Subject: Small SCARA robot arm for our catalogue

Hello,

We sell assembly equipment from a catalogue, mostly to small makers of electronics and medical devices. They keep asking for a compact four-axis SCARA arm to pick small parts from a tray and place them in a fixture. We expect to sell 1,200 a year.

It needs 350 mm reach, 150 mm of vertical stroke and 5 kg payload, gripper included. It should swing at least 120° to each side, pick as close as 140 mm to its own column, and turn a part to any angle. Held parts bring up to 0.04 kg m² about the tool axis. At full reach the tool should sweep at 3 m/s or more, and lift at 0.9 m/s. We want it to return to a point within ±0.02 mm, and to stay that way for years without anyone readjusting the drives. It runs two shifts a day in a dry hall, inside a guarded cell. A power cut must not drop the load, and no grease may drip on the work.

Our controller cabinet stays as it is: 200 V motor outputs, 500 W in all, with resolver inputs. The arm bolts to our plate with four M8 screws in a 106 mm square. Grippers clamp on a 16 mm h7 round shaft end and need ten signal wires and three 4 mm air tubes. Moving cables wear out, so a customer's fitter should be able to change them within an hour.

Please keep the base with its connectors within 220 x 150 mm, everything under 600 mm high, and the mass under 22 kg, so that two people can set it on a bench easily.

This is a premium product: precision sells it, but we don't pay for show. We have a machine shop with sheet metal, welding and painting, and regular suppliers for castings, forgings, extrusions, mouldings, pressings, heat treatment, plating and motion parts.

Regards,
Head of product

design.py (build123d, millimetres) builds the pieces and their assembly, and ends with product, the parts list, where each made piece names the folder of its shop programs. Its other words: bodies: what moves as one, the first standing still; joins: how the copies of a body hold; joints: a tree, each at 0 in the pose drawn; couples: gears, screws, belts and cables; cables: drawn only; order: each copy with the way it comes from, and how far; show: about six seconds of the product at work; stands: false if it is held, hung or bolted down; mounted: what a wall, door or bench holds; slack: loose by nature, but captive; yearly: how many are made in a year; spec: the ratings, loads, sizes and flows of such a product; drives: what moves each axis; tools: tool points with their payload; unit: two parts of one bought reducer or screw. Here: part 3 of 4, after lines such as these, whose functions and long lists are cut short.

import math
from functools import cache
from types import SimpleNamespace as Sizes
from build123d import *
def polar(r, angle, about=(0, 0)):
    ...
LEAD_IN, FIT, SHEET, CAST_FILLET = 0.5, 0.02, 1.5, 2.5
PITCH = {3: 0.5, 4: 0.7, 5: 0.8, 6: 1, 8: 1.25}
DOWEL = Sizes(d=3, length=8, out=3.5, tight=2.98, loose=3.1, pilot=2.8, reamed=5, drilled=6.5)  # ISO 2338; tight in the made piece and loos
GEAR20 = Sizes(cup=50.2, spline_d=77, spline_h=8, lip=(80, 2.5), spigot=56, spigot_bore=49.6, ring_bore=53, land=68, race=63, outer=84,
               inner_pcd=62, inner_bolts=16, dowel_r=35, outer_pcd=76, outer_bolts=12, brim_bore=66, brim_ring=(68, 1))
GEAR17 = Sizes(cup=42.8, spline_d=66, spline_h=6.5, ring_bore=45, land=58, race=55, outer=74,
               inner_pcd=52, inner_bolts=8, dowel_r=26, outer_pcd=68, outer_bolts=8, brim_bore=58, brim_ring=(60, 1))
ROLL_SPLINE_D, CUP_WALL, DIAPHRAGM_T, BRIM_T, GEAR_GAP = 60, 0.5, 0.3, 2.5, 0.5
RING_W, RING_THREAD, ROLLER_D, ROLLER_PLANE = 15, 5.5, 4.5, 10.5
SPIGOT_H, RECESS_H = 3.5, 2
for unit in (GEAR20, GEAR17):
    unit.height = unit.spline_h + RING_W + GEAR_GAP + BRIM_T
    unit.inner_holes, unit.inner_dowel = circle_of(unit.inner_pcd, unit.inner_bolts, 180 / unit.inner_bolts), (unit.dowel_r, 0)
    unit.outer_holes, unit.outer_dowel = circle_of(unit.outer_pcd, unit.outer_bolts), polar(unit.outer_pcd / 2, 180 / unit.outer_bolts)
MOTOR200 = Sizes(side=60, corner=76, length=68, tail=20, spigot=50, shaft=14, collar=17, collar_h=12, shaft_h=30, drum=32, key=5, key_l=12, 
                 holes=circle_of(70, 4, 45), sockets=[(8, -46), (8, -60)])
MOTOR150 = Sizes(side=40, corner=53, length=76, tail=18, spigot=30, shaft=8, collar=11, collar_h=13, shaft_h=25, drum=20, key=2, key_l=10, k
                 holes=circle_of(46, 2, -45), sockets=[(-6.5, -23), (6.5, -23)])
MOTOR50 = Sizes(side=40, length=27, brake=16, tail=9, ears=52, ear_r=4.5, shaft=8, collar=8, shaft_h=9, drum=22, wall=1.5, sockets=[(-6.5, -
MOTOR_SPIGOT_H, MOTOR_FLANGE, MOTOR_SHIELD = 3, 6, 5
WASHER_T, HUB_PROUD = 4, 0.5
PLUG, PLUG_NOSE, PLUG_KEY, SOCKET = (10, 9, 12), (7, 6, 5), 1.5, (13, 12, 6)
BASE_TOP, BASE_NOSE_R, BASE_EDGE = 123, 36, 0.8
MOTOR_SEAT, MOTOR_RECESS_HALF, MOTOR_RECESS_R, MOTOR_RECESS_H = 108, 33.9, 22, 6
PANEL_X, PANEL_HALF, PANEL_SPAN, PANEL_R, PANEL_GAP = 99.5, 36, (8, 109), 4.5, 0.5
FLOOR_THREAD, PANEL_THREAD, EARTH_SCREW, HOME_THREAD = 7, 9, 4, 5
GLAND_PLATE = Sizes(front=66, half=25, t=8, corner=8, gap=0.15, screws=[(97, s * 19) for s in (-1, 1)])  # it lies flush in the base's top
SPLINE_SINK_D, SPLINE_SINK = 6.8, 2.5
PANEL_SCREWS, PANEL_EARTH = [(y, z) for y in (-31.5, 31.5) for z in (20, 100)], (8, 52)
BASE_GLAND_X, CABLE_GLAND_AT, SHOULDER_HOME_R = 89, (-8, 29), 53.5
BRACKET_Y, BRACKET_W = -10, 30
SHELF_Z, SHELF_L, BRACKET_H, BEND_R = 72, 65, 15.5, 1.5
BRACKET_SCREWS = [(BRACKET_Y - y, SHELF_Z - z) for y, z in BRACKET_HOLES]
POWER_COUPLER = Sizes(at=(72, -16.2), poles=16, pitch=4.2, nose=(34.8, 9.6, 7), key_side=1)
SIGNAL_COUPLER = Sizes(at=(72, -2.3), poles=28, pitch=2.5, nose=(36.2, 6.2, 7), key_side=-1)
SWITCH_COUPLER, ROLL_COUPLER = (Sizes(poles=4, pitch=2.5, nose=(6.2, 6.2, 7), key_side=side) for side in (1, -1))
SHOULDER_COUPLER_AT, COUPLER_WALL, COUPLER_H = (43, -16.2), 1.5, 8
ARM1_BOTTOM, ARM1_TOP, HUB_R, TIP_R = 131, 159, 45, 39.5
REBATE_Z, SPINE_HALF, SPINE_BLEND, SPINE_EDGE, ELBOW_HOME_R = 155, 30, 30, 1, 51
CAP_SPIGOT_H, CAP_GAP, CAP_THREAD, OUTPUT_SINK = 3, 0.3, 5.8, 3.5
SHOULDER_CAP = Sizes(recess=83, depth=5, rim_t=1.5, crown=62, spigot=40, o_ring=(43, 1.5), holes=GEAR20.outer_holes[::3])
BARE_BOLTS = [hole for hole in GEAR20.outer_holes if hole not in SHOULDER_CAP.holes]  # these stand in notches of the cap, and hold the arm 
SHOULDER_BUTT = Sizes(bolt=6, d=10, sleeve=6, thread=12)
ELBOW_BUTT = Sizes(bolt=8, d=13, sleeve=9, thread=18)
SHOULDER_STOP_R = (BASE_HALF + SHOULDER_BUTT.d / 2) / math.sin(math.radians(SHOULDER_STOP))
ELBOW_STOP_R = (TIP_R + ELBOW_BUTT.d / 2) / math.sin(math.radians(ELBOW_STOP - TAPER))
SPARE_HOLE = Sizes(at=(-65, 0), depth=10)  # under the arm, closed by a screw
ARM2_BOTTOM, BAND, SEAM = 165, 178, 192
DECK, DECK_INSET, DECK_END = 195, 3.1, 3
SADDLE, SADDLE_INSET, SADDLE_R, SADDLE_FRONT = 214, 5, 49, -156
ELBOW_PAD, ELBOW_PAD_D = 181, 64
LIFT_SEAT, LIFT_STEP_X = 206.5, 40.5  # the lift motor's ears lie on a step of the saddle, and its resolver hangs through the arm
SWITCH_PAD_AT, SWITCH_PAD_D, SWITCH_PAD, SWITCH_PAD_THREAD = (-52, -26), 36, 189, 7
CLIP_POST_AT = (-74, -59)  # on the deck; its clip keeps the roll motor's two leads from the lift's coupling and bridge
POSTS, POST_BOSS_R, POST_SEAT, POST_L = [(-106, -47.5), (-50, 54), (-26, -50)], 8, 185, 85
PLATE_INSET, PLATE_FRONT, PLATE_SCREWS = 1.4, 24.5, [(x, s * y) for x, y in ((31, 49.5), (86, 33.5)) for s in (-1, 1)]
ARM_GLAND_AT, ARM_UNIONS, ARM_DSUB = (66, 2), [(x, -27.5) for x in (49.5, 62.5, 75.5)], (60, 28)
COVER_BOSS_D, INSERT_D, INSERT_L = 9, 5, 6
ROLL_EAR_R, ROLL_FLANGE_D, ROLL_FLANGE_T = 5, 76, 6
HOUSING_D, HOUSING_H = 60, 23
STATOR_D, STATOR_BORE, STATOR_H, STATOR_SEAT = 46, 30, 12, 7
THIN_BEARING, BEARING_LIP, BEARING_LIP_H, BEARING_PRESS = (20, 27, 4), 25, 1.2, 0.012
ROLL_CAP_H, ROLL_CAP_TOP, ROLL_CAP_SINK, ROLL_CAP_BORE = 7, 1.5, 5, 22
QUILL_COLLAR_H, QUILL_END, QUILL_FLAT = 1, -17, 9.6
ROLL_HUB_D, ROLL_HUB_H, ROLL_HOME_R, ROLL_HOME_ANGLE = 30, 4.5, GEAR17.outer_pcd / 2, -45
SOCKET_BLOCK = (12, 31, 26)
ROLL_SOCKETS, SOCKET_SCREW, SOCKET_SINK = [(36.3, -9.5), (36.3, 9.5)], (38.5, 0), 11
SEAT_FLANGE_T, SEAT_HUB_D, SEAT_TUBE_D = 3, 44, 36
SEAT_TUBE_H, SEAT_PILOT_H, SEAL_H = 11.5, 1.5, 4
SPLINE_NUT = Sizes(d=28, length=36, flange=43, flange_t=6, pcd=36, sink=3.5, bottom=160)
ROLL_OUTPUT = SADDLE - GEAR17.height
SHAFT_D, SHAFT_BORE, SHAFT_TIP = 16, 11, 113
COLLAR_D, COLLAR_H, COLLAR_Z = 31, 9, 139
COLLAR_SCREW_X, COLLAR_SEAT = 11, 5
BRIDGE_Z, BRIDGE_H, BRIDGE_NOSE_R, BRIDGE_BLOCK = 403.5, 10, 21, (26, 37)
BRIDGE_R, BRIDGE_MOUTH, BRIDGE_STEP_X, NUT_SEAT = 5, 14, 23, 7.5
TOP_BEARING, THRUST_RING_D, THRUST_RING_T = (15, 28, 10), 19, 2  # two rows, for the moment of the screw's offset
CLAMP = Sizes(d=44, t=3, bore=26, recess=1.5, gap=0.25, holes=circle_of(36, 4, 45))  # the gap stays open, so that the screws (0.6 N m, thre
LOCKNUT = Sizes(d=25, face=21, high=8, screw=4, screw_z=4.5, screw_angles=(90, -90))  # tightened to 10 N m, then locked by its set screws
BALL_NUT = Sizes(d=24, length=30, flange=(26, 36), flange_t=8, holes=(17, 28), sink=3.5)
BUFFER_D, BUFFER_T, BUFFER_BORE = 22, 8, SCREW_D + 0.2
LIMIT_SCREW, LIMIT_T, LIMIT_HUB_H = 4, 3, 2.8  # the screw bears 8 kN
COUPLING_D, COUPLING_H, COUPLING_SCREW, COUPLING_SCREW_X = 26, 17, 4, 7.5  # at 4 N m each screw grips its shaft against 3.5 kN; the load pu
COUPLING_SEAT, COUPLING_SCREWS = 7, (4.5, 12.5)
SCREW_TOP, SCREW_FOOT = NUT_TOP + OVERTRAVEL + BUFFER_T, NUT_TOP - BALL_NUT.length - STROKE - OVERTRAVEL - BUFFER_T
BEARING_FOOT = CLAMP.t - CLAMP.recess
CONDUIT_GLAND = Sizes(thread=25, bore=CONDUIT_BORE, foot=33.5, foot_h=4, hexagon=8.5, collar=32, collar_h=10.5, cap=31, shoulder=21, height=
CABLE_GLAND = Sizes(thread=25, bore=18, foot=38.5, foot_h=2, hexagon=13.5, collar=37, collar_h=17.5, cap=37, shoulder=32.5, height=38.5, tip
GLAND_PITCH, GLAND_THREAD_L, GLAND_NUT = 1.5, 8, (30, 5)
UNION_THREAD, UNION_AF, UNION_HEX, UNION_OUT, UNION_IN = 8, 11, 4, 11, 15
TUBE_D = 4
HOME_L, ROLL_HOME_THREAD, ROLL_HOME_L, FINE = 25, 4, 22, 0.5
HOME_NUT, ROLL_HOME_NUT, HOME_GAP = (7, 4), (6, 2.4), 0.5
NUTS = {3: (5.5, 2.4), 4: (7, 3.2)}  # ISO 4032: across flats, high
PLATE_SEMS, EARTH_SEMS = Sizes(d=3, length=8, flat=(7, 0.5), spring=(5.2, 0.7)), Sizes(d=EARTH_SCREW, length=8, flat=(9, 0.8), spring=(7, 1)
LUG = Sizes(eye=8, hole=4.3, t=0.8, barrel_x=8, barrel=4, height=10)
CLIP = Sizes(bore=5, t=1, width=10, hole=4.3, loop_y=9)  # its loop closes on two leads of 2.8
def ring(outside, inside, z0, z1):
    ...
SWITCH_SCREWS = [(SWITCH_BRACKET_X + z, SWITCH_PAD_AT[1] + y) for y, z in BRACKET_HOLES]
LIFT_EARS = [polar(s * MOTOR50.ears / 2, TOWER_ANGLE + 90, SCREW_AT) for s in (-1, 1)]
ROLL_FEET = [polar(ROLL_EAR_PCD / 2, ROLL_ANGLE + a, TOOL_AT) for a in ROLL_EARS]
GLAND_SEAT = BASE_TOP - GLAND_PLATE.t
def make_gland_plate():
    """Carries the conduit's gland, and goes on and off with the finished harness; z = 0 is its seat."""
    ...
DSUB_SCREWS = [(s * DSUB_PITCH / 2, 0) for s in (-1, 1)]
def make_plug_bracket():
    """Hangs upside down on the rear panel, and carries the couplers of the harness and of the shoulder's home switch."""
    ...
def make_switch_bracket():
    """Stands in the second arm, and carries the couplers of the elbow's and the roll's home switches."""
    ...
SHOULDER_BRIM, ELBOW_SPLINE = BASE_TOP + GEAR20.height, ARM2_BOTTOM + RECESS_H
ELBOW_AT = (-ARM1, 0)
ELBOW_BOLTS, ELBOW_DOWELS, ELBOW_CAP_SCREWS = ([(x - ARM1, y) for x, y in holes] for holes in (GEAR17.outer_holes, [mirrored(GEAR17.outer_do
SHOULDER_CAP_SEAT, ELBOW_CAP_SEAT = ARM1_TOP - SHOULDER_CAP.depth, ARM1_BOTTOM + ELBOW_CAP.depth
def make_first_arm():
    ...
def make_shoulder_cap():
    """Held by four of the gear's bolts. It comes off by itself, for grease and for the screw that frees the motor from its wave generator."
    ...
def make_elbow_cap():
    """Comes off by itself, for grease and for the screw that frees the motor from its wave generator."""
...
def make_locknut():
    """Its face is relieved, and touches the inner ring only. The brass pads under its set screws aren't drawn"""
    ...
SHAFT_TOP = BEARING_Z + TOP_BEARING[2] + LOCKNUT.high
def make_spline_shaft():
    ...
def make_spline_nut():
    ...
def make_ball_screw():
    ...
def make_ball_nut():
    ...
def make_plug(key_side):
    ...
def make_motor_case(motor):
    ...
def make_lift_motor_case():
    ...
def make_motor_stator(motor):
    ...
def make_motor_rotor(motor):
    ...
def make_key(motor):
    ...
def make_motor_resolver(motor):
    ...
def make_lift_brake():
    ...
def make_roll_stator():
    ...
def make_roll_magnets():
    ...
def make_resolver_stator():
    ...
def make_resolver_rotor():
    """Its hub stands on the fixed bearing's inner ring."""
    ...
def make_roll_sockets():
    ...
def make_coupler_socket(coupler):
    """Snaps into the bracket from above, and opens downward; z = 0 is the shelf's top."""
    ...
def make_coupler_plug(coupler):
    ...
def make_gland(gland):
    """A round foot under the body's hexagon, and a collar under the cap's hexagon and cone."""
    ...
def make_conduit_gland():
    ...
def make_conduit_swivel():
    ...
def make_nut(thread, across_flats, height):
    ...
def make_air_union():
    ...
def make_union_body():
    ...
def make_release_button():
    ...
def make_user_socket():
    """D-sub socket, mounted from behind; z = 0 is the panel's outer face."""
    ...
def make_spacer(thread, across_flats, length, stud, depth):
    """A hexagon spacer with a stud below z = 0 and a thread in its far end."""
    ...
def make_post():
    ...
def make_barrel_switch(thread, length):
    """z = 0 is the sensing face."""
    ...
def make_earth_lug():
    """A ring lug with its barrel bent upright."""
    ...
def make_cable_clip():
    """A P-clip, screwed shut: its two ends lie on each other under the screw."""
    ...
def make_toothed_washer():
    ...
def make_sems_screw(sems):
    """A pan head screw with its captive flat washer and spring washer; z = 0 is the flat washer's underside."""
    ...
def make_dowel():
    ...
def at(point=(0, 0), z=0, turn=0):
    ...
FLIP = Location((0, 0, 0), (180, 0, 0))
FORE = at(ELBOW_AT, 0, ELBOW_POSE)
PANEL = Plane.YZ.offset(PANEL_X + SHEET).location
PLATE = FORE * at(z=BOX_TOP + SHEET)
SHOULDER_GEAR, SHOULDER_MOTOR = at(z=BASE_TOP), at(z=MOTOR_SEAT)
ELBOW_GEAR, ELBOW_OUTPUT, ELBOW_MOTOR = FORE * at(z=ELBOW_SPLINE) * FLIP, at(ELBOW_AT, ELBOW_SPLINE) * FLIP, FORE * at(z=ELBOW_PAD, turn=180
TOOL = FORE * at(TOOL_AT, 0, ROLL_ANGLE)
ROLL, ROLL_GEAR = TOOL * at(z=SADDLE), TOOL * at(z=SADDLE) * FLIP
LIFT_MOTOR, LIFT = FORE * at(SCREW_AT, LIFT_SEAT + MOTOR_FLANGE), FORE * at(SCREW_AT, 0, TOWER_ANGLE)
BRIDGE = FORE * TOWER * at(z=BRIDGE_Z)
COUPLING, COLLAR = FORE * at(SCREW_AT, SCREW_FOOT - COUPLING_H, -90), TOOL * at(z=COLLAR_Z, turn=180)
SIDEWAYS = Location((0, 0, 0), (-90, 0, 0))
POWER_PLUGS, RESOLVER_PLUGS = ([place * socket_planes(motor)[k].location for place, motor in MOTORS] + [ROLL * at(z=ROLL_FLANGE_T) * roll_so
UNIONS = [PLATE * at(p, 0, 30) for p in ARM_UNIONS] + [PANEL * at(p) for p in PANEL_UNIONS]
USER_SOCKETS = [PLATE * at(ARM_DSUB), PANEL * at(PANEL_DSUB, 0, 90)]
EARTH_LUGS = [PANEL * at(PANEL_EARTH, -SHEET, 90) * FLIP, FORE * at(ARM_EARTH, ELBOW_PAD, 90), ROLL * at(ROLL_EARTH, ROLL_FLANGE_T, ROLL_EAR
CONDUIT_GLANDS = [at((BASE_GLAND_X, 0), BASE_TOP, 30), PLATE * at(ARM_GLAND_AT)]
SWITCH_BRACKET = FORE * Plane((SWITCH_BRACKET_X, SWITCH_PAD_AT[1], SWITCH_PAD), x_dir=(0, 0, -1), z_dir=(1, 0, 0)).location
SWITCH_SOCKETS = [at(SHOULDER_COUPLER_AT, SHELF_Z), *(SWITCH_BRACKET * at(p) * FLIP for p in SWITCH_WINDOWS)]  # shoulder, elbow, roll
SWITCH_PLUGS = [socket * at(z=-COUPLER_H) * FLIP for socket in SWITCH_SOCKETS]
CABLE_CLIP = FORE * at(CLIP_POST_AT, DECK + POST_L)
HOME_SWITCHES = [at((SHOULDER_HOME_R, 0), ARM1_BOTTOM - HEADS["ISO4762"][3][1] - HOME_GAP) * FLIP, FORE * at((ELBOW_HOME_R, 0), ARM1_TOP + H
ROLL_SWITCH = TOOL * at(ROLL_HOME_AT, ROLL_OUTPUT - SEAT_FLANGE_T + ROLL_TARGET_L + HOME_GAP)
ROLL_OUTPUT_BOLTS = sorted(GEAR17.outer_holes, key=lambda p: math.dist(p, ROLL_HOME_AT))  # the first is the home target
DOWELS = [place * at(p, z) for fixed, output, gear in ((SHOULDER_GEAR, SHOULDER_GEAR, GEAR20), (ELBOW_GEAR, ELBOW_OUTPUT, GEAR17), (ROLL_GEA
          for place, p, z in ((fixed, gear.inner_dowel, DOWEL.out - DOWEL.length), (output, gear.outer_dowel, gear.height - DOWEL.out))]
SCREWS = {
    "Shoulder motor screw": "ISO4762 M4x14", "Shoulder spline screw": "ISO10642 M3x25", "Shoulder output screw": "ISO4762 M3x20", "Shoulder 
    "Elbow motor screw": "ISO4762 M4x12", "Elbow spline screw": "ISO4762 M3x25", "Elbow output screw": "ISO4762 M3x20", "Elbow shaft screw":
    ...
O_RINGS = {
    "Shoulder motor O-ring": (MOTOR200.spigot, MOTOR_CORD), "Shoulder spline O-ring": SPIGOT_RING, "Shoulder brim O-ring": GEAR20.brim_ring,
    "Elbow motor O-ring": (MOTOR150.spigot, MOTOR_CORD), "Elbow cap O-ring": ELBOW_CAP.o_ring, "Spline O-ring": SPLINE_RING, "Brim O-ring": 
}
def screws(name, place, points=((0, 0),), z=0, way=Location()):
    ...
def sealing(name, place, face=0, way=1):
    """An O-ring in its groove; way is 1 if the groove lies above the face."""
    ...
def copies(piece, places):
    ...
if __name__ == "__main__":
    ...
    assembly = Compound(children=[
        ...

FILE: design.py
        at((PANEL_X, BRACKET_Y), SHELF_Z) * FLIP * make_plug_bracket(),  # Plug bracket-1
        *screws("Bracket screw", PANEL, BRACKET_SCREWS),  # Bracket screw
        *copies(make_nut(3, *NUTS[3]), [PANEL * at(p, -2 * SHEET) * FLIP for p in BRACKET_SCREWS]),  # Bracket nut
        *screws("Earth stud", PANEL, [PANEL_EARTH]),  # Earth stud
        *copies(make_earth_lug(), EARTH_LUGS),  # Earth lug
        *copies(make_toothed_washer(), [lug * at(z=LUG.t) for lug in EARTH_LUGS]),  # Toothed washer
        EARTH_LUGS[0] * at(z=2 * LUG.t) * make_nut(EARTH_SCREW, *NUTS[EARTH_SCREW]),  # Earth nut-1
        *[s for lug in EARTH_LUGS[1:] for s in screws("Arm earth screw", lug, z=2 * LUG.t)],  # Arm earth screw
        at(POWER_COUPLER.at, SHELF_Z) * make_coupler_socket(POWER_COUPLER),  # Harness socket-1
        at(POWER_COUPLER.at, SHELF_Z - COUPLER_H) * FLIP * make_coupler_plug(POWER_COUPLER),  # Harness plug-1
        at(SIGNAL_COUPLER.at, SHELF_Z) * make_coupler_socket(SIGNAL_COUPLER),  # Signal socket-1
        at(SIGNAL_COUPLER.at, SHELF_Z - COUPLER_H) * FLIP * make_coupler_plug(SIGNAL_COUPLER),  # Signal plug-1
        PANEL * at(CABLE_GLAND_AT) * make_gland(CABLE_GLAND),  # Cable gland-1
        PANEL * at(CABLE_GLAND_AT, -SHEET - GLAND_NUT[1], 30) * make_nut(CABLE_GLAND.thread, *GLAND_NUT),  # Cable gland nut-1
        SWITCH_BRACKET * make_switch_bracket(),  # Switch bracket-1
        *screws("Bracket screw", FORE, SWITCH_SCREWS, SWITCH_PAD + SHEET),  # Bracket screw
        *copies(make_coupler_socket(SWITCH_COUPLER), SWITCH_SOCKETS[:2]),  # Switch socket
        *copies(make_coupler_plug(SWITCH_COUPLER), SWITCH_PLUGS[:2]),  # Switch plug
        SWITCH_SOCKETS[2] * make_coupler_socket(ROLL_COUPLER),  # Roll switch socket-1
        SWITCH_PLUGS[2] * make_coupler_plug(ROLL_COUPLER),  # Roll switch plug-1
        FORE * at(CLIP_POST_AT, DECK) * make_post(),  # Clip post-1
        CABLE_CLIP * make_cable_clip(),  # Cable clip-1
        *screws("Clip screw", CABLE_CLIP, z=2 * CLIP.t),  # Clip screw
        at(z=GLAND_SEAT) * make_gland_plate(),  # Gland plate-1
        *screws("Gland plate screw", at(), GLAND_PLATE.screws, BASE_TOP),  # Gland plate screw
        *copies(make_conduit_gland(), CONDUIT_GLANDS),  # Conduit gland
        *copies(make_conduit_swivel(), CONDUIT_GLANDS),  # Conduit swivel
        PLATE * at(ARM_GLAND_AT, -SHEET - GLAND_NUT[1], 30) * make_nut(CONDUIT_GLAND.thread, *GLAND_NUT),  # Conduit gland nut-1

        *copies(make_air_union(), UNIONS),  # Air union
        *copies(make_union_body(), UNIONS),  # Union body
        *copies(make_nut(UNION_THREAD, UNION_AF - 1, 3), [p * at(z=-SHEET - 3) for p in UNIONS]),  # Union nut
        *copies(make_release_button(), UNIONS[0::3]),  # Black button
        *copies(make_release_button(), UNIONS[1::3]),  # Red button
        *copies(make_release_button(), UNIONS[2::3]),  # Blue button
        *copies(make_user_socket(), USER_SOCKETS),  # User socket
        *copies(make_spacer(3, 4.75, 5, 6, 4), [s * at(p) for s in USER_SOCKETS for p in DSUB_SCREWS]),  # Jack screw
        *copies(make_barrel_switch(HOME_THREAD, HOME_L), HOME_SWITCHES),  # Home switch
        *copies(make_nut(HOME_THREAD, *HOME_NUT), [at((SHOULDER_HOME_R, 0), BASE_TOP), FORE * at((ELBOW_HOME_R, 0), ELBOW_PAD)]),  # Switch nut
        *copies(make_plug(1), POWER_PLUGS),  # Power plug
        *copies(make_plug(-1), RESOLVER_PLUGS),  # Resolver plug
        *copies(make_dowel(), DOWELS),  # Dowel

        SHOULDER_MOTOR * make_motor_case(MOTOR200),  # Shoulder motor-1
        SHOULDER_MOTOR * make_motor_stator(MOTOR200),  # Shoulder stator-1
        SHOULDER_MOTOR * make_motor_rotor(MOTOR200),  # Shoulder rotor-1
        SHOULDER_MOTOR * make_motor_resolver(MOTOR200),  # Shoulder resolver-1
        SHOULDER_MOTOR * make_key(MOTOR200),  # Shoulder key-1
        sealing("Shoulder motor O-ring", SHOULDER_MOTOR),  # Shoulder motor O-ring-1
        *screws("Shoulder motor screw", SHOULDER_MOTOR, MOTOR200.holes, -MOTOR_FLANGE, FLIP),  # Shoulder motor screw
        SHOULDER_GEAR * make_circular_spline(GEAR20, GEAR20.spline_d),  # Shoulder circular spline-1
        SHOULDER_GEAR * make_flexspline(GEAR20),  # Shoulder flexspline-1
        SHOULDER_GEAR * make_wave_generator(GEAR20, MOTOR200, MOTOR_SEAT - BASE_TOP),  # Shoulder wave generator-1
        SHOULDER_GEAR * make_inner_ring(GEAR20),  # Shoulder inner ring-1
        SHOULDER_GEAR * make_outer_ring(GEAR20),  # Shoulder outer ring-1
        *screws("Shoulder spline screw", SHOULDER_MOTOR, GEAR20.inner_holes, SPLINE_SINK, FLIP),  # Shoulder spline screw
        SHOULDER_MOTOR * at(z=MOTOR200.shaft_h + HUB_PROUD) * make_shoulder_washer(),  # Shoulder washer-1
        *screws("Shoulder shaft screw", SHOULDER_MOTOR, z=MOTOR200.shaft_h + HUB_PROUD + WASHER_T),  # Shoulder shaft screw
        sealing("Shoulder spline O-ring", SHOULDER_GEAR, -SPIGOT_H),  # Shoulder spline O-ring-1
        sealing("Shoulder brim O-ring", SHOULDER_GEAR, GEAR20.height, -1),  # Shoulder brim O-ring-1

        at() * make_first_arm(),  # First arm-1
        at(z=SHOULDER_CAP_SEAT) * make_shoulder_cap(),  # Shoulder cap-1
        sealing("Shoulder cap O-ring", at(), SHOULDER_CAP_SEAT, -1),  # Shoulder cap O-ring-1
        *screws("Shoulder output screw", at(), BARE_BOLTS, SHOULDER_CAP_SEAT),  # Shoulder output screw
        *screws("Shoulder output screw", at(), SHOULDER_CAP.holes, SHOULDER_CAP_SEAT + SHOULDER_CAP.rim_t),  # Shoulder output screw
        at(ELBOW_AT, ELBOW_CAP_SEAT) * FLIP * make_elbow_cap(),  # Elbow cap-1
        sealing("Elbow cap O-ring", at(ELBOW_AT), ELBOW_CAP_SEAT),  # Elbow cap O-ring-1
        *screws("Elbow cap screw", at(), ELBOW_CAP_SCREWS, ARM1_BOTTOM, FLIP),  # Elbow cap screw
        *screws("Elbow output screw", at(), ELBOW_BOLTS, ARM1_BOTTOM + OUTPUT_SINK, FLIP),  # Elbow output screw
        at((-SHOULDER_STOP_R, 0), ARM1_BOTTOM) * FLIP * make_stop_sleeve(),  # Stop sleeve-1
        *screws("Stop bolt", at(), [(-SHOULDER_STOP_R, 0)], ARM1_BOTTOM - SHOULDER_BUTT.sleeve, FLIP),  # Stop bolt
        *screws("Spare screw", at(), [SPARE_HOLE.at], ARM1_BOTTOM, FLIP),  # Spare screw
        *screws("Shoulder target screw", at(), [(SHOULDER_HOME_R, 0)], ARM1_BOTTOM, FLIP),  # Shoulder target screw
        *screws("Elbow target screw", at(ELBOW_AT), [(ELBOW_HOME_R, 0)], ARM1_TOP),  # Elbow target screw

        FORE * make_second_arm(),  # Second arm-1
        FORE * at((-ELBOW_STOP_R, 0), ARM2_BOTTOM) * FLIP * make_elbow_stop_sleeve(),  # Elbow stop sleeve-1
        *screws("Elbow stop bolt", FORE, [(-ELBOW_STOP_R, 0)], ARM2_BOTTOM - ELBOW_BUTT.sleeve, FLIP),  # Elbow stop bolt
        ELBOW_MOTOR * make_motor_case(MOTOR150),  # Elbow motor-1
        ELBOW_MOTOR * make_motor_stator(MOTOR150),  # Elbow stator-1
        ELBOW_MOTOR * make_motor_rotor(MOTOR150),  # Elbow rotor-1
        ELBOW_MOTOR * make_motor_resolver(MOTOR150),  # Elbow resolver-1
        ELBOW_MOTOR * make_key(MOTOR150),  # Elbow key-1
        sealing("Elbow motor O-ring", ELBOW_MOTOR),  # Elbow motor O-ring-1
        *screws("Elbow motor screw", FORE, ELBOW_MOTOR_SCREWS, ELBOW_PAD + MOTOR_FLANGE),  # Elbow motor screw
        ELBOW_GEAR * make_circular_spline(GEAR17, GEAR17.spline_d - FIT),  # Elbow circular spline-1
        ELBOW_OUTPUT * make_flexspline(GEAR17, grooved=False),  # Elbow flexspline-1
        ELBOW_GEAR * at(turn=180) * make_wave_generator(GEAR17, MOTOR150, ELBOW_SPLINE - ELBOW_PAD),  # Elbow wave generator-1
        ELBOW_GEAR * make_inner_ring(GEAR17),  # Inner ring-1
        ELBOW_OUTPUT * make_outer_ring(GEAR17),  # Outer ring-1
        *screws("Elbow spline screw", FORE, GEAR17.inner_holes, ELBOW_PAD),  # Elbow spline screw
        ELBOW_MOTOR * at(z=MOTOR150.shaft_h + HUB_PROUD) * make_elbow_washer(),  # Elbow washer-1
        *screws("Elbow shaft screw", ELBOW_MOTOR, z=MOTOR150.shaft_h + HUB_PROUD + WASHER_T),  # Elbow shaft screw
        *[sealing("Spline O-ring", gear) for gear in (ELBOW_GEAR, ROLL_GEAR)],  # Spline O-ring
        *[sealing("Brim O-ring", gear, GEAR17.height, way) for gear, way in ((ELBOW_OUTPUT, 1), (ROLL_GEAR, -1))],  # Brim O-ring

        ROLL * make_roll_housing(),  # Roll housing-1
        ROLL * at(z=HOUSING_H) * make_end_shield(),  # End shield-1
        ROLL * at(z=RETAINER_Z) * make_bearing_retainer(),  # Bearing retainer-1
        ROLL * at(z=ROLL_CAP_Z) * make_roll_cap(),  # Roll cap-1
        ROLL * make_hollow_shaft(),  # Hollow shaft-1
        ROLL * at(z=STATOR_SEAT) * make_roll_stator(),  # Roll stator-1
        ROLL * at(z=STATOR_SEAT + QUILL_COLLAR_H) * make_roll_magnets(),  # Roll magnets-1
        ROLL * at(z=RESOLVER_Z) * make_resolver_stator(),  # Roll resolver-1
        ROLL * at(z=RESOLVER_Z) * make_resolver_rotor(),  # Roll resolver rotor-1
        *copies(make_bearing_inner(*THIN_BEARING), [ROLL * at(z=z) for z in (LOWER_BEARING, UPPER_BEARING)]),  # Rotor bearing inner
        *copies(make_bearing_outer(*THIN_BEARING), [ROLL * at(z=z) for z in (LOWER_BEARING, UPPER_BEARING)]),  # Rotor bearing outer
        ROLL * at(z=WASHER_SEAT) * make_wave_washer(),  # Wave washer-1
        ROLL_GEAR * make_circular_spline(GEAR17, ROLL_SPLINE_D - FIT),  # Roll circular spline-1
        ROLL_GEAR * make_flexspline(GEAR17),  # Roll flexspline-1
        ROLL_GEAR * make_roll_wave_generator(),  # Roll wave generator-1
        ROLL_GEAR * make_inner_ring(GEAR17),  # Roll inner ring-1
        ROLL_GEAR * make_outer_ring(GEAR17),  # Roll outer ring-1
        *screws("Roll set screw", ROLL * Plane.YZ.location, [(0, ROLL_SET_SCREW_Z)], QUILL_FLAT + 5),  # Roll set screw
        *screws("Roll spline screw", ROLL, GEAR17.inner_holes, ROLL_CAP_Z + ROLL_CAP_H - ROLL_CAP_SINK),  # Roll spline screw
        TOOL * at(z=ROLL_OUTPUT) * make_nut_seat(),  # Nut seat-1
        TOOL * at(z=ROLL_OUTPUT + SEAT_TUBE_H - SEAL_H) * make_oil_seal(),  # Oil seal-1
        *screws("Roll target screw", TOOL, ROLL_OUTPUT_BOLTS[:1], ROLL_OUTPUT - SEAT_FLANGE_T, FLIP),  # Roll target screw
        *screws("Roll output screw", TOOL, ROLL_OUTPUT_BOLTS[1:], ROLL_OUTPUT - SEAT_FLANGE_T, FLIP),  # Roll output screw
        TOOL * at(z=SPLINE_NUT.bottom) * make_spline_nut(),  # Spline nut-1
        *screws("Spline nut screw", TOOL, SPLINE_NUT_SCREWS, SPLINE_NUT.bottom + SPLINE_NUT.sink, FLIP),  # Spline nut screw
        ROLL_SWITCH * make_barrel_switch(ROLL_HOME_THREAD, ROLL_HOME_L),  # Roll home switch-1
        ROLL * at(ROLL_HOME_AT, ROLL_FLANGE_T, ROLL_HOME_ANGLE) * make_nut(ROLL_HOME_THREAD, *ROLL_HOME_NUT),  # Roll switch nut-1
        ROLL * at(z=ROLL_FLANGE_T) * make_roll_sockets(),  # Roll sockets-1
        *screws("Socket screw", ROLL, [SOCKET_SCREW], ROLL_FLANGE_T + SOCKET_BLOCK[2] - SOCKET_SINK),  # Socket screw
        *screws("Drive screw", FORE, ROLL_FEET, SADDLE + ROLL_FLANGE_T),  # Drive screw
        *screws("Drive screw", FORE, LIFT_EARS, LIFT_SEAT + MOTOR_FLANGE),  # Drive screw

        LIFT_MOTOR * make_lift_motor_case(),  # Lift motor-1
        LIFT_MOTOR * make_motor_stator(MOTOR50),  # Lift stator-1
        LIFT_MOTOR * make_motor_rotor(MOTOR50),  # Lift rotor-1
        LIFT_MOTOR * make_lift_brake(),  # Lift brake-1
        LIFT_MOTOR * make_motor_resolver(MOTOR50),  # Lift resolver-1
        COUPLING * make_coupling(),  # Coupling-1
        *[s for z in COUPLING_SCREWS for s in screws("Coupling screw", COUPLING, [(COUPLING_SCREW_X, COUPLING_SEAT)], z, SIDEWAYS)],  # Coupling screw
        LIFT * at(z=SCREW_FOOT) * make_ball_screw(),  # Ball screw-1
        *copies(make_buffer(), [LIFT * at(z=z) for z in (SCREW_FOOT, SCREW_TOP - BUFFER_T)]),  # Buffer
        LIFT * at(z=SCREW_TOP) * make_limit_block(),  # Limit block-1
        *screws("Limit screw", LIFT, z=SCREW_TOP + LIMIT_T),  # Limit screw
        LIFT * at(z=BRIDGE_Z + NUT_SEAT) * make_ball_nut(),  # Ball nut-1
        BRIDGE * make_bridge(),  # Bridge-1
        *screws("Ball nut screw", BRIDGE, BALL_NUT_SCREWS, NUT_SEAT + BALL_NUT.flange_t - BALL_NUT.sink),  # Ball nut screw
        BRIDGE * at(z=BEARING_FOOT) * make_bearing_outer(*TOP_BEARING),  # Bridge bearing outer-1
        BRIDGE * at(z=BEARING_FOOT) * make_bearing_inner(*TOP_BEARING),  # Bridge bearing inner-1
        BRIDGE * at(z=CLAMP.t) * FLIP * make_clamp_plate(),  # Clamp plate-1
        *screws("Clamp plate screw", BRIDGE, CLAMP.holes, way=FLIP),  # Clamp plate screw
        BRIDGE * at(z=BEARING_FOOT - THRUST_RING_T) * make_thrust_ring(),  # Thrust ring-1
        BRIDGE * at(z=BEARING_TOP) * make_locknut(),  # Locknut-1
        *[s for plane in locknut_screw_planes() for s in screws("Locknut screw", BRIDGE * at(z=BEARING_TOP) * plane.location, z=LOCKNUT.d / 2)],  # Locknut screw
        TOOL * at(z=SHAFT_TIP) * make_spline_shaft(),  # Spline shaft-1
        COLLAR * make_stop_collar(),  # Stop collar-1
        *screws("Clamp screw", COLLAR, [(COLLAR_SCREW_X, COLLAR_SEAT)], COLLAR_H / 2, SIDEWAYS),  # Clamp screw
        *screws("Mark screw", COLLAR, [MARK_AT], COLLAR_H),  # Mark screw

        PLATE * at(z=-SHEET) * make_harness_plate(),  # Harness plate-1
        *copies(make_sems_screw(PLATE_SEMS), [PLATE * at(p) for p in PLATE_SCREWS]),  # Plate screw
        FORE * make_cover(),  # Cover-1
        *copies(ring(INSERT_D, 4, -INSERT_L, 0), [FORE * at(p, DECK + POST_L) * FLIP for p in POSTS]),  # Cover insert
        *copies(make_post(), [FORE * at(p, DECK + POST_L) * FLIP for p in POSTS]),  # Cover post
        *screws("Cover screw", FORE, POSTS, POST_SEAT, FLIP),  # Cover screw
    ])


# ---------------------------------------------------------------- Product
def point(place, x=0, y=0, z=0):
    return [round(v, 3) for v in (place * Location((x, y, z))).position]


def heading(place, x, y, z):
    return [round(a - b, 4) for a, b in zip(point(place, 100 * x, 100 * y, 100 * z), point(place))]


def every(name, count, first=1):
    return [f"{name}-{k}" for k in range(first, first + count)]


def one(*names):
    return [f"{name}-1" for name in names]


def thread(male, d, pitch, z0, z1, points=((0, 0),)):
    return [{"male": male, "d": d, "pitch": pitch, "from": [x, y, z0], "to": [x, y, z1]} for x, y in points]


def made(name, material, finish, **more):
    return {name: {"folder": name.lower().replace(" ", "_"), "material": material, "finish": finish, **more}}


def bought(article, parts, material="steel", **more):
    """One article; parts: {piece: (grams, finish, threads)}."""
    return {name: {"bought": article, "material": material, "grams": grams, "finish": finish, **({"threads": threads[0]} if threads else {}), **more}
            for name, (grams, finish, *threads) in parts.items()}


def sems_screw(name, sems, grams):
    shank = thread(True, sems.d, PITCH[sems.d], 0, sems.flat[1] + sems.spring[1] - sems.length)
    return bought(f"pan head screw M{sems.d} x {sems.length} with captive spring and flat washers", {name: (grams, "zinc steel", shank)})


def put(names, way, travel=60):
    return {"put": [names] if isinstance(names, str) else names, "from": way, "travel": travel}


def group(name, first, *steps):
    return {"group": name, "steps": [{"put": [first] if isinstance(first, str) else first}, *steps]}


def shaft_thread(motor):
    return thread(False, motor.end_screw, PITCH[motor.end_screw], motor.shaft_h, motor.shaft_h - 2.5 * motor.end_screw - 1)


def inner_threads(gear):
    return thread(False, 3, PITCH[3], gear.spline_h, gear.spline_h + RING_THREAD, gear.inner_holes)


def outer_threads(gear):
    return thread(False, 3, PITCH[3], gear.height - BRIM_T, gear.spline_h + 2 * GEAR_GAP, gear.outer_holes)


def radial_thread(d, z, angle, outside, inside):
    return [{"male": False, "d": d, "pitch": PITCH[d], "from": [*polar(outside / 2, angle), z], "to": [*polar(inside / 2, angle), z]}]


SILVER, BLACK, STEEL, DARK = "#c9cbd1 paint", "black plastic", "steel", "blackened steel"
TURNING_STEEL, ALUMINIUM, UNION = "free-cutting steel 11SMnPb30", "aluminium 6061-T6", "push-in bulkhead union for 4 mm tube"
PIECES = {
    **made("Base", "cast iron", SILVER), **made("First arm", "ductile iron", SILVER), **made("Second arm", "aluminium A356", SILVER), **made("Cover", "ABS", SILVER),
    **made("Rear panel", "steel DC01", SILVER), **made("Bottom cover", "steel DC01", "zinc steel"), **made("Plug bracket", "steel DC01", "zinc steel"),
    **made("Harness plate", "steel DC01", "zinc steel"), **made("Shoulder cap", TURNING_STEEL, "nickel"), **made("Elbow cap", TURNING_STEEL, "nickel"),
    **made("Roll housing", TURNING_STEEL, DARK), **made("Roll cap", TURNING_STEEL, DARK), **made("Bridge", ALUMINIUM, "black anodised aluminium"),
    **made("Hollow shaft", "steel C45", STEEL), **made("Nut seat", "steel C45", DARK), **made("Coupling", TURNING_STEEL, DARK), **made("Stop collar", TURNING_STEEL, "nickel"),
    **made("Shoulder washer", TURNING_STEEL, DARK), **made("Elbow washer", TURNING_STEEL, DARK), **made("Limit block", TURNING_STEEL, DARK),
    **made("Stop sleeve", TURNING_STEEL, "zinc steel"), **made("Elbow stop sleeve", TURNING_STEEL, "zinc steel"), **made("Buffer", "rubber NBR", "black rubber"),
    **made("End shield", TURNING_STEEL, DARK), **made("Clamp plate", TURNING_STEEL, DARK), **made("Thrust ring", "steel C45", DARK),
    **made("Gland plate", TURNING_STEEL, SILVER), **made("Switch bracket", "steel DC01", "zinc steel"),
    **made("Bearing retainer", "stainless spring steel 301", STEEL, flexible=True),
    **bought("AC servo motor 200 V 200 W, 0.64 N m, 60 mm flange, with resolver and shaft seal", {
        "Shoulder motor": (260, "black paint"), "Shoulder stator": (520, "copper"), "Shoulder rotor": (370, STEEL, shaft_thread(MOTOR200)), "Shoulder resolver": (130, BLACK)}),
    **bought("AC servo motor 200 V 150 W, 0.48 N m, 40 mm flange, with resolver and shaft seal", {
        "Elbow motor": (150, "black paint"), "Elbow stator": (280, "copper"), "Elbow rotor": (190, STEEL, shaft_thread(MOTOR150)), "Elbow resolver": (70, BLACK)}),
    **bought("flat AC servo motor 200 V 50 W, 0.16 N m, 40 mm, with resolver, thrust bearings for a ball screw, and spring-applied 24 V brake of 0.32 N m", {
        "Lift motor": (65, "black paint"), "Lift stator": (80, "copper"), "Lift rotor": (80, STEEL), "Lift brake": (130, DARK), "Lift resolver": (40, BLACK)}),
    **bought("frameless AC servo motor 200 V 100 W, 0.32 N m, 46 mm, with potted winding heads", {"Roll stator": (95, "copper"), "Roll magnets": (23, "nickel")}),
    **bought("hollow resolver, 40 mm", {"Roll resolver": (26, "copper"), "Roll resolver rotor": (10, STEEL)}),
    **bought("strain wave gear unit on its cross-roller bearing, hat type, size 20, ratio 50, 84 mm, made to order", {
        "Shoulder circular spline": (175, DARK), "Shoulder flexspline": (57, STEEL), "Shoulder wave generator": (120, STEEL),
        "Shoulder inner ring": (140, STEEL, inner_threads(GEAR20)), "Shoulder outer ring": (225, STEEL, outer_threads(GEAR20))}),
    **bought("strain wave gear unit on its cross-roller bearing, hat type, size 17, ratio 50, 74 mm, made to order", {
        "Elbow circular spline": (95, DARK), "Elbow flexspline": (46, STEEL), "Elbow wave generator": (80, STEEL),
        "Inner ring": (115, STEEL, inner_threads(GEAR17)), "Outer ring": (185, STEEL, outer_threads(GEAR17))}),
    **bought("hollow strain wave gear unit on its cross-roller bearing, hat type, size 17, ratio 30, 74 mm, made to order", {
        "Roll circular spline": (65, DARK), "Roll flexspline": (45, STEEL), "Roll wave generator": (70, STEEL, radial_thread(3, -ROLL_SET_SCREW_Z, 0, ROLL_HUB_D, THIN_BEARING[0])),
        "Roll inner ring": (115, STEEL, inner_threads(GEAR17)), "Roll outer ring": (185, STEEL, outer_threads(GEAR17))}),
    **bought("ball bearing 6704-2RS, 20 x 27 x 4", {"Rotor bearing inner": (2, STEEL), "Rotor bearing outer": (4, STEEL)}),
    **bought("wave washer 23 x 26.5 x 0.3", {"Wave washer": (0.3, DARK)}, "spring steel", flexible=True),
    **bought("double-row angular contact ball bearing 3902-2RS, 15 x 28 x 10", {"Bridge bearing inner": (8, STEEL), "Bridge bearing outer": (14, STEEL)}),
    **bought("ball screw 12 x 12 with flanged nut, ends machined to order", {
        "Ball screw": (170, STEEL, thread(False, LIMIT_SCREW, PITCH[LIMIT_SCREW], SCREW_TOP - SCREW_FOOT, SCREW_TOP - SCREW_FOOT - 10)), "Ball nut": (105, STEEL)}),
    **bought("hollow ball spline 16 with slim flanged nut, made to order", {"Spline nut": (150, STEEL), "Spline shaft": (
        245, "chrome", thread(True, TOP_BEARING[0], 1, SHAFT_TOP - SHAFT_TIP, SHAFT_TOP - SHAFT_TIP - LOCKNUT.high - 1.5))}),
    **bought("precision locknut M15 x 1, 25 x 8, with radial locking", {"Locknut": (18, STEEL, thread(False, TOP_BEARING[0], 1, 0, LOCKNUT.high) + [
        hole for angle in LOCKNUT.screw_angles for hole in radial_thread(LOCKNUT.screw, LOCKNUT.screw_z, angle, LOCKNUT.d, TOP_BEARING[0])])}),
    **bought("rotary shaft oil seal 20 x 28 x 4", {"Oil seal": (2, "black rubber")}, "rubber NBR"),
    **bought("parallel key DIN 6885 A 5 x 5 x 12", {"Shoulder key": (2, STEEL)}), **bought("parallel key DIN 6885 A 2 x 2 x 10", {"Elbow key": (0.3, STEEL)}),
    **{name: {"bought": f"ORING {inside}x{cord}", "material": "rubber NBR"} for name, (inside, cord) in O_RINGS.items()},
    **bought("flush inductive proximity switch M5 x 0.5, range 1 mm, 24 V, with three-core pigtail", {"Home switch": (5, DARK, thread(True, HOME_THREAD, FINE, 0, HOME_L))}),
    **bought("locknut M5 x 0.5", {"Switch nut": (0.7, DARK, thread(False, HOME_THREAD, FINE, 0, HOME_NUT[1]))}),
    **bought("flush inductive proximity switch M4 x 0.5, range 0.8 mm, 24 V, with three-core pigtail", {"Roll home switch": (2, "nickel", thread(True, ROLL_HOME_THREAD, FINE, 0, ROLL_HOME_L))}),
    **bought("locknut M4 x 0.5", {"Roll switch nut": (0.4, "nickel", thread(False, ROLL_HOME_THREAD, FINE, 0, ROLL_HOME_NUT[1]))}),
    **bought("swivel conduit gland M25 x 1.5 for 17 mm hose, with a strain relief insert for the lines", {
        "Conduit gland": (15, BLACK, thread(True, CONDUIT_GLAND.thread, GLAND_PITCH, 0, -GLAND_THREAD_L)), "Conduit swivel": (2, BLACK)}, "PA6"),
    **bought("cable gland M25 x 1.5 for 13 to 18 mm", {"Cable gland": (32, BLACK, thread(True, CABLE_GLAND.thread, GLAND_PITCH, 0, -GLAND_THREAD_L))}, "PA6"),
    **bought("gland locknut M25 x 1.5", {"Conduit gland nut": (3, BLACK, thread(False, CONDUIT_GLAND.thread, GLAND_PITCH, 0, GLAND_NUT[1])),
                                         "Cable gland nut": (3, BLACK, thread(False, CABLE_GLAND.thread, GLAND_PITCH, 0, GLAND_NUT[1]))}, "PA6"),
    **bought(UNION, {"Air union": (7, "nickel", thread(True, UNION_THREAD, 0.75, 0, -UNION_IN))}, "brass"),
    **bought(UNION, {"Union body": (0.4, BLACK), "Black button": (0.2, BLACK), "Red button": (0.2, "red plastic"), "Blue button": (0.2, "#2a7fd0 plastic")}, "acetal (POM)"),
    **bought("bulkhead nut M8 x 0.75", {"Union nut": (1, "nickel", thread(False, UNION_THREAD, 0.75, 0, 3))}, "brass"),
    **bought("D-sub socket, 15 poles", {"User socket": (9, "nickel", thread(False, 3, PITCH[3], -SHEET, -SHEET - 5, DSUB_SCREWS))}),
    **bought("D-sub jack screw M3", {"Jack screw": (1, "nickel", thread(True, 3, PITCH[3], 0, -6))}, "brass"),
    **bought("hexagon spacer M4 x 85, male and female", {
        post: (28, "zinc steel", thread(True, 4, PITCH[4], 0, -INSERT_L) + thread(False, 4, PITCH[4], POST_L, POST_L - 10)) for post in ("Cover post", "Clip post")}),
    **bought("keyed motor plug, 6 poles, 250 V 7 A", {"Power plug": (3, "white plastic")}, "PA6"), **bought("keyed resolver plug, 7 poles", {"Resolver plug": (3, "grey plastic")}, "PA6"),
    **bought("twin socket block for motor and resolver plugs", {"Roll sockets": (9, BLACK)}, "PA6"),
    **bought("keyed snap-in power socket, 2 x 8 poles at 4.2 mm, 600 V 7 A", {"Harness socket": (8, "white plastic")}, "PA6"),
    **bought("keyed power plug, 2 x 8 poles at 4.2 mm, 600 V 7 A", {"Harness plug": (8, "white plastic")}, "PA6"),
    **bought("keyed snap-in signal socket, 2 x 14 poles at 2.5 mm, 50 V 2 A", {"Signal socket": (6, "grey plastic")}, "PA6"),
    **bought("keyed signal plug, 2 x 14 poles at 2.5 mm, 50 V 2 A", {"Signal plug": (6, "grey plastic")}, "PA6"),
    **bought("snap-in signal socket, 2 x 2 poles at 2.5 mm, 50 V 2 A, key A", {"Switch socket": (1.2, "grey plastic")}, "PA6"),
    **bought("signal plug, 2 x 2 poles at 2.5 mm, 50 V 2 A, key A", {"Switch plug": (1, "grey plastic")}, "PA6"),
    **bought("snap-in signal socket, 2 x 2 poles at 2.5 mm, 50 V 2 A, key B", {"Roll switch socket": (1.2, BLACK)}, "PA6"),
    **bought("signal plug, 2 x 2 poles at 2.5 mm, 50 V 2 A, key B", {"Roll switch plug": (1, BLACK)}, "PA6"),
    **sems_screw("Plate screw", PLATE_SEMS, 0.9), **sems_screw("Earth screw", EARTH_SEMS, 2),
    **bought("crimp ring lug M4, bent 90 degrees", {"Earth lug": (1, "tin")}, "copper"),
    **bought("nylon P-clip for a 5 mm bundle, 10 wide, with a hole for M4", {"Cable clip": (0.5, "white plastic")}, "PA6"),
    **bought("toothed lock washer DIN 6797 A 4.3", {"Toothed washer": (0.2, "zinc steel")}, "spring steel"),
    "Dowel": {"bought": f"ISO2338 {DOWEL.d}x{DOWEL.length}"}, "Cover insert": {"bought": "INSERT M4x6"}, "Earth nut": {"bought": "ISO4032 M4"}, "Bracket nut": {"bought": "ISO4032 M3"},
    **{name: {"bought": article} for name, article in SCREWS.items()},
}
for bright in ("Stop bolt", "Elbow stop bolt", "Spare screw", "Mark screw", "Shoulder output screw", "Elbow output screw", "Elbow cap screw", "Gland plate screw", "Panel screw", "Bracket screw", "Bottom screw", "Cover screw", "Earth stud", "Arm earth screw", "Clip screw"):
    PIECES[bright]["finish"] = "zinc steel"
for case in ("Shoulder motor", "Elbow motor", "Lift motor"):
    PIECES[case]["material"] = "aluminium 6063-T6"

SHOULDER_MOTOR_PARTS = one("Shoulder motor", "Shoulder stator", "Shoulder rotor", "Shoulder resolver")
ELBOW_MOTOR_PARTS = one("Elbow motor", "Elbow stator", "Elbow rotor", "Elbow resolver")
LIFT_MOTOR_PARTS = one("Lift motor", "Lift stator", "Lift rotor", "Lift brake", "Lift resolver")
SHOULDER_UNIT = one("Shoulder circular spline", "Shoulder inner ring", "Shoulder outer ring", "Shoulder flexspline", "Shoulder wave generator")
ELBOW_UNIT = one("Elbow circular spline", "Inner ring", "Outer ring", "Elbow flexspline", "Elbow wave generator")
ROLL_UNIT = one("Roll circular spline", "Roll inner ring", "Roll outer ring", "Roll flexspline")
BUTTONS = ("Black button", "Red button", "Blue button")
BODIES = {
    "base": one("Base"),
    "shoulder rotor": one("Shoulder rotor", "Shoulder key", "Shoulder wave generator", "Shoulder washer", "Shoulder shaft screw"),
    "first arm": one("First arm", "Shoulder flexspline", "Shoulder outer ring", "Shoulder brim O-ring", "Shoulder cap", "Shoulder cap O-ring", "Elbow cap", "Elbow cap O-ring",
                     "Elbow flexspline", "Outer ring", "Brim O-ring", "Stop sleeve", "Stop bolt", "Spare screw", "Shoulder target screw", "Elbow target screw")
    + ["Dowel-2", "Dowel-4"] + every("Shoulder output screw", 12) + every("Elbow output screw", 8) + every("Elbow cap screw", 4),
    "elbow rotor": one("Elbow rotor", "Elbow key", "Elbow wave generator", "Elbow washer", "Elbow shaft screw"),

    "second arm": one("Second arm", "Elbow motor", "Elbow stator", "Elbow resolver", "Elbow circular spline", "Elbow motor O-ring", "Roll housing", "Roll cap", "Roll stator", "Roll resolver",
                      "Roll circular spline", "Roll home switch", "Roll switch nut", "Roll sockets", "Socket screw", "Lift motor", "Lift stator", "Lift brake", "Lift resolver", "Harness plate", "Cover",
                      "Wave washer", "End shield", "Bearing retainer", "Inner ring", "Roll inner ring", "Elbow stop sleeve", "Elbow stop bolt", "Conduit gland nut", "User socket", *BUTTONS,
                      "Switch bracket", "Roll switch socket", "Roll switch plug", "Clip post", "Cable clip", "Clip screw")
    + ["Home switch-2", "Switch nut-2", "Switch socket-2", "Switch plug-2", "Conduit gland-2", "Dowel-3", "Dowel-5"] + every("Earth lug", 2, 2) + every("Toothed washer", 2, 2) + every("Arm earth screw", 2)
    + every("Elbow motor screw", 2) + every("Elbow spline screw", 8) + every("Rotor bearing outer", 2) + every("Roll spline screw", 8) + every("Drive screw", 5)
    + every("Plate screw", 4) + every("Cover insert", 3) + every("Cover post", 3) + every("Cover screw", 3) + every("Air union", 3) + every("Union nut", 3) + every("Jack screw", 2)
    + every("Union body", 3) + every("Spline O-ring", 2) + every("Power plug", 3, 2) + every("Resolver plug", 3, 2) + every("Bracket screw", 2, 3),
    "lift rotor": one("Lift rotor", "Coupling", "Ball screw", "Limit block", "Limit screw") + every("Buffer", 2) + every("Coupling screw", 2),
    "bridge": one("Bridge", "Ball nut", "Bridge bearing outer", "Clamp plate") + every("Ball nut screw", 4) + every("Clamp plate screw", 4),
    "roll rotor": one("Hollow shaft", "Roll magnets", "Roll resolver rotor", "Roll wave generator", "Roll set screw") + every("Rotor bearing inner", 2),
    "roll output": one("Nut seat", "Roll flexspline", "Oil seal", "Spline nut", "Roll target screw", "Roll outer ring") + ["Dowel-6", "Brim O-ring-2"] + every("Roll output screw", 7) + every("Spline nut screw", 4),
    "tool shaft": one("Spline shaft", "Bridge bearing inner", "Thrust ring", "Locknut", "Stop collar", "Mark screw", "Clamp screw") + every("Locknut screw", 2),
    "base swivel": ["Conduit swivel-1"],
    "arm swivel": ["Conduit swivel-2"],
}

ABOVE, BELOW, BEHIND, AHEAD, Z = [0, 0, 1], [0, 0, -1], [1, 0, 0], [-1, 0, 0], [0, 0, 1]
ASTERN, FORWARD = heading(FORE, 0.01, 0, 0), heading(FORE, -0.01, 0, 0)


def panel_fittings(k, outside, inside):
    """The user's lines in the harness plate (k = 0) or the rear panel (k = 1)."""
    return [*(put([f"Air union-{3 * k + i + 1}", f"Union body-{3 * k + i + 1}", f"{button}-{k + 1}"], outside) for i, button in enumerate(BUTTONS)), put(every("Union nut", 3, 3 * k + 1), inside),
            put(f"User socket-{k + 1}", inside), put(every("Jack screw", 2, 2 * k + 1), outside)]


def plugged(k, way, out):
    return {"put": [f"Power plug-{k}", f"Resolver plug-{k}"], "path": [[6 * v for v in way], out]}


ORDER = [
    {"put": ["Base-1"]},
    put("Dowel-1", ABOVE), group("shoulder gear", SHOULDER_UNIT, put("Shoulder spline O-ring-1", BELOW)), put("@shoulder gear", ABOVE),
    put(every("Shoulder spline screw", GEAR20.inner_bolts), BELOW, 150), put("Shoulder brim O-ring-1", ABOVE), put("Home switch-1", BELOW, 40), put("Switch nut-1", ABOVE),
    group("shoulder motor", SHOULDER_MOTOR_PARTS, put("Shoulder motor O-ring-1", ABOVE), put("Shoulder key-1", BEHIND)),
    put("@shoulder motor", BELOW, 160), put(every("Shoulder motor screw", 4), BELOW, 130), put("Shoulder washer-1", ABOVE), put("Shoulder shaft screw-1", ABOVE),
    group("first arm", "First arm-1", put(["Dowel-2", "Dowel-4"], ABOVE), put("Stop sleeve-1", BELOW), put(one("Stop bolt", "Spare screw", "Shoulder target screw"), BELOW),
          put("Elbow target screw-1", ABOVE)),
    put("@first arm", ABOVE), put(every("Shoulder output screw", len(BARE_BOLTS)), ABOVE),
    put("Shoulder cap O-ring-1", ABOVE), put("Shoulder cap-1", ABOVE), put(every("Shoulder output screw", len(SHOULDER_CAP.holes), len(BARE_BOLTS) + 1), ABOVE),

    group("roll rotor", "Hollow shaft-1", put("Roll magnets-1", ABOVE)),
    group("roll cap", "Roll cap-1", put("Roll resolver-1", BELOW)),
    group("roll gear", ROLL_UNIT, put("Spline O-ring-2", ABOVE)),
    group("nut seat", "Nut seat-1", put(["Oil seal-1", "Dowel-6"], ABOVE), put("Spline nut-1", BELOW), put(every("Spline nut screw", 4), BELOW)),
    # A switch's nut goes on over its sensing face, and its pigtail turns with it, unplugged.
    group("roll switch", "Roll home switch-1", put("Roll switch nut-1", BELOW)), group("elbow switch", "Home switch-2", put("Switch nut-2", BELOW)),
    group("roll unit", "Roll housing-1", put("Dowel-5", BELOW), put("@roll switch", ABOVE), put("Earth lug-3", ABOVE), put("Toothed washer-3", ABOVE), put("Arm earth screw-2", ABOVE),
          put("Wave washer-1", ABOVE), put(one("Rotor bearing inner", "Rotor bearing outer"), ABOVE), put("Roll stator-1", ABOVE), put("@roll rotor", ABOVE), put("End shield-1", ABOVE),
          put(["Rotor bearing inner-2", "Rotor bearing outer-2"], ABOVE), put("Bearing retainer-1", ABOVE), put("Roll resolver rotor-1", ABOVE), put("@roll cap", ABOVE),
          put("Roll wave generator-1", BELOW), put("Roll set screw-1", heading(ROLL, 0.01, 0, 0)), put("@roll gear", BELOW), put(every("Roll spline screw", 8), ABOVE),
          put("Brim O-ring-2", BELOW), put("@nut seat", BELOW), put(one("Roll target screw") + every("Roll output screw", 7), BELOW), put("Roll sockets-1", ABOVE), put("Socket screw-1", ABOVE)),
    group("elbow gear", ELBOW_UNIT, put("Spline O-ring-1", ABOVE)),
    group("elbow motor", ELBOW_MOTOR_PARTS, put("Elbow motor O-ring-1", BELOW), put("Elbow key-1", FORWARD)),
    group("second arm", "Second arm-1", put("Dowel-3", BELOW), put("@elbow gear", BELOW), put(every("Elbow spline screw", 8), ABOVE, 90),
          put("@elbow motor", ABOVE, 90), put(every("Elbow motor screw", 2), ABOVE, 120), put("Elbow washer-1", BELOW), put("Elbow shaft screw-1", BELOW),
          put("@elbow switch", ABOVE, 70), put("Switch bracket-1", ABOVE, 70), put(every("Bracket screw", 2, 3), ABOVE, 70),
          put("Elbow stop sleeve-1", BELOW), put("Elbow stop bolt-1", BELOW), put("@roll unit", ABOVE, 120), put(LIFT_MOTOR_PARTS, ABOVE, 120), put(every("Drive screw", 5), ABOVE, 80)),
    put("Brim O-ring-1", ABOVE), put("@second arm", ABOVE), put(every("Elbow output screw", 8), BELOW),
    put("Elbow cap O-ring-1", BELOW), put("Elbow cap-1", BELOW), put(every("Elbow cap screw", 4), BELOW),

    group("coupling", "Coupling-1", put("Buffer-1", ABOVE)),
    put("Spline shaft-1", ABOVE, 180), put("@coupling", ABOVE, 220), put("Thrust ring-1", ABOVE),
    group("bridge", "Bridge-1", put(one("Bridge bearing inner", "Bridge bearing outer"), BELOW), put("Clamp plate-1", BELOW), put(every("Clamp plate screw", 4), BELOW)),
    put("@bridge", ABOVE), put("Locknut-1", ABOVE), *(put(f"Locknut screw-{k}", heading(BRIDGE, *polar(0.01, angle), 0), 30) for k, angle in enumerate(LOCKNUT.screw_angles, 1)),
    put(one("Ball screw", "Ball nut"), ABOVE, 200), put(every("Ball nut screw", 4), ABOVE), put(every("Coupling screw", 2), ASTERN, 30),
    group("limit block", "Limit block-1", put("Buffer-2", BELOW)), put("@limit block", ABOVE), put("Limit screw-1", ABOVE),
    group("stop collar", "Stop collar-1", put("Mark screw-1", ABOVE)), put("@stop collar", BELOW), put("Clamp screw-1", heading(COLLAR, 0, 0.01, 0), 30),

    # The harness is made on the bench: a gland in each of its two plates, the hose between them, the lines drawn through, their plugs and sockets crimped on, and the whole tested.
    group("gland plate", "Gland plate-1", put(["Conduit gland-1", "Conduit swivel-1"], ABOVE)),
    group("harness plate", "Harness plate-1", put(["Conduit gland-2", "Conduit swivel-2"], ABOVE), put("Conduit gland nut-1", BELOW), *panel_fittings(0, ABOVE, BELOW)),
    # Its base end drops through the window, socket by socket; its arm end is plugged in while the harness plate is held up.
    put("@gland plate", ABOVE), put(every("Gland plate screw", 2), ABOVE),
    plugged(2, FORWARD, [0, 0, 240]), plugged(3, ASTERN, [0, 0, 240]), put(["Power plug-4", "Resolver plug-4"], ABOVE, 200),
    {"put": ["Switch socket-2", "Roll switch socket-1"], "path": [[12 * v for v in FORWARD], [0, 0, 240]]}, {"put": ["Switch plug-2", "Roll switch plug-1"], "path": [[9 * v for v in ASTERN], [0, 0, 240]]},
    put("Earth lug-2", ABOVE, 70), put("Toothed washer-2", ABOVE, 70), put("Arm earth screw-1", ABOVE, 70), put("@harness plate", ABOVE, 80), put(every("Plate screw", 4), ABOVE),
    put("Clip post-1", ABOVE), put("Cable clip-1", ABOVE), put("Clip screw-1", ABOVE),
    # The tails in the base reach out of its rear opening, and are plugged to the panel there.
    plugged(1, BEHIND, [70, 0, 0]),
    group("rear panel", "Rear panel-1", put("Plug bracket-1", AHEAD), put(every("Bracket screw", 2), BEHIND), put(every("Bracket nut", 2), AHEAD),
          put("Earth stud-1", BEHIND), put("Earth lug-1", AHEAD), put("Toothed washer-1", AHEAD), put("Earth nut-1", AHEAD), put("Cable gland-1", BEHIND), put("Cable gland nut-1", AHEAD),
          *panel_fittings(1, BEHIND, AHEAD), put(one("Harness socket", "Signal socket", "Switch socket"), ABOVE), put(one("Harness plug", "Signal plug", "Switch plug"), BELOW)),
    put("@rear panel", BEHIND, 80), put(every("Panel screw", 4), BEHIND), put("Bottom cover-1", BELOW), put(every("Bottom screw", 4), BELOW),
    put("Earth screw-1", ABOVE, 130),
    group("cover", "Cover-1", put(every("Cover insert", 3), BELOW, 100), put(every("Cover post", 3), BELOW, 100)), put("@cover", ABOVE, 260),
    {"put": every("Cover screw", 3), "from": BELOW, "travel": 40},
]


def lead(d, finish, *stations):
    return {"d": d, "finish": finish, "through": list(stations)}


def station(body, place, p, way):
    length = math.hypot(*way)
    return [body, point(place, *p), heading(place, *(v / length for v in way))]


def in_base(p, way, place=Location()):
    return station("base", place, p, way)


def in_arm(p, way, place=FORE):
    return station("second arm", place, p, way)


POWER, SIGNAL, EARTH = "black rubber", "grey plastic", "green plastic"
# The conduit is a hollow PUR hose with a spiral in its wall. It turns freely in a swivel at each end, so the axes bend it and never twist it.
# These torsion-rated lines lie loose in it and fill 53% of its bore; each takes the turn by itself, over the 660 mm between the glands' inserts.
# Each line has its diameter, its finish, its place in the glands
LINES = {name: Sizes(d=d, finish=finish, lay=lay, coupler=coupler, slot=slot) for name, d, finish, lay, coupler, slot in (
    ("elbow power", 2.8, POWER, (-4.7, -2.3), POWER_COUPLER, -10),  # 4 x 0.25 mm2
    ("roll power", 2.8, POWER, (-2.1, -4.8), POWER_COUPLER, -5),  # 4 x 0.25 mm2
    ("lift power", 3.4, POWER, (1.7, -4.7), POWER_COUPLER, 4),  # 6 x 0.25 mm2, with the brake's pair
    ("earth", 1.6, EARTH, (0.7, -1.8), POWER_COUPLER, 0),  # 0.75 mm2
    ("elbow resolver", 2.8, SIGNAL, (-5.5, 0.8), SIGNAL_COUPLER, -8),  # each resolver: three screened pairs of 0.08 mm2
    ("elbow switch", 1.5, SIGNAL, (-3, 1.1), SIGNAL_COUPLER, -4),  # each switch: 3 x 0.08 mm2
    ("lift resolver", 2.8, SIGNAL, (-1.7, -1), SIGNAL_COUPLER, -1),
    ("roll resolver", 2.8, SIGNAL, (0, 1.5), SIGNAL_COUPLER, 5),
    ("roll switch", 1.5, SIGNAL, (2, -0.2), SIGNAL_COUPLER, 9),
    ("user", 3.6, SIGNAL, (4.6, -1.8), None, 0),  # 10 x 0.2 mm2
    ("black tube", TUBE_D, BLACK, (-2.8, 4.1), None, 0), ("red tube", TUBE_D, "red plastic", (1.2, 4.8), None, 0), ("blue tube", TUBE_D, "#2a7fd0 plastic", (4.4, 2.3), None, 0))}
COUPLED, TUBES = [name for name in LINES if LINES[name].coupler], [name for name in LINES if "tube" in name]
BASE_MOUTH, ARM_MOUTH = at((BASE_GLAND_X, 0), BASE_TOP - GLAND_THREAD_L, 60), PLATE * at(ARM_GLAND_AT, -GLAND_THREAD_L) * FLIP
CABLE_MOUTH = PANEL * at(CABLE_GLAND_AT, -GLAND_THREAD_L, 90) * FLIP
PLUG_END, DSUB_BACK, UNION_BACK, LUG_END = (0, 0, PLUG[2]), (0, 0, -SHEET - 8), (0, 0, -UNION_IN), (LUG.barrel_x, 0, LUG.height)
BLOCK_FACE, SOCKET_END = ROLL_SOCKETS[0][0] - SOCKET_BLOCK[0] / 2, (0, 0, COUPLER_H)
PIGTAIL_D = 2  # a home switch's own lead: 24 V, 0 V and signal in one jacket

# The ways of the leads inside base and arm. With all plugged in, their loops let the rear panel come out by 80 and the harness plate up by 40
CABLE_WAYS = {
    "elbow power": [(70, -14, 32)], "roll power": [(74, -15, 34)], "lift power": [(80, -14, 37)], "earth": [(78, -13, 35)],
    "elbow resolver": [(72, -5, 31)], "elbow switch": [(74, -4, 34)], "lift resolver": [(77, -6, 34)], "roll resolver": [(79, -4, 35)],
    "roll switch": [(83, -7, 43)], "shoulder switch": [(54, -14, 41)], "panel earth": [(71, -1, 36)], "shoulder power": [(48, -8, 51), (37, -3, 33), (51, 7, 23), (66, 10, 39)],
    "shoulder resolver": [(75, 0, 26), (42, -5, 15), (40, 17, 15), (63, 16, 34)],
}
BASE_WAYS = {
    "elbow power": [(79, -4, 97), (41, 12, 82), (35, -11, 99)], "roll power": [(76, 8, 87), (38, 7, 102), (51, -18, 99)],
    "lift power": [(64, 19, 80), (44, 15, 88), (44, -7, 101)], "earth": [(84, 6, 101), (45, 2, 98), (47, -22, 92)],
    "elbow resolver": [(76, 3, 96), (39, 20, 103), (35, -6, 103)], "elbow switch": [(79, 3, 100), (46, 5, 95), (46, -11, 94)],
    "lift resolver": [(77, 2, 92), (51, 24, 95), (44, -1, 104)], "roll resolver": [(74, 5, 86), (43, 16, 92), (45, -7, 104)],
    "roll switch": [(82, 5, 102), (52, 3, 96), (50, -12, 90)], "user": [(87, 12, 94), (40, 24, 79), (48, 13, 54)],
    "black tube": [(59, 3, 86), (50, 17, 53), (57, 22, 31)], "red tube": [(74, 22, 87), (49, 24, 52)],
    "blue tube": [(87, 9, 101), (49, 19, 62)], "shoulder pigtail": [(48, 9, 84), (33, 12, 91), (35, -4, 99)],
}
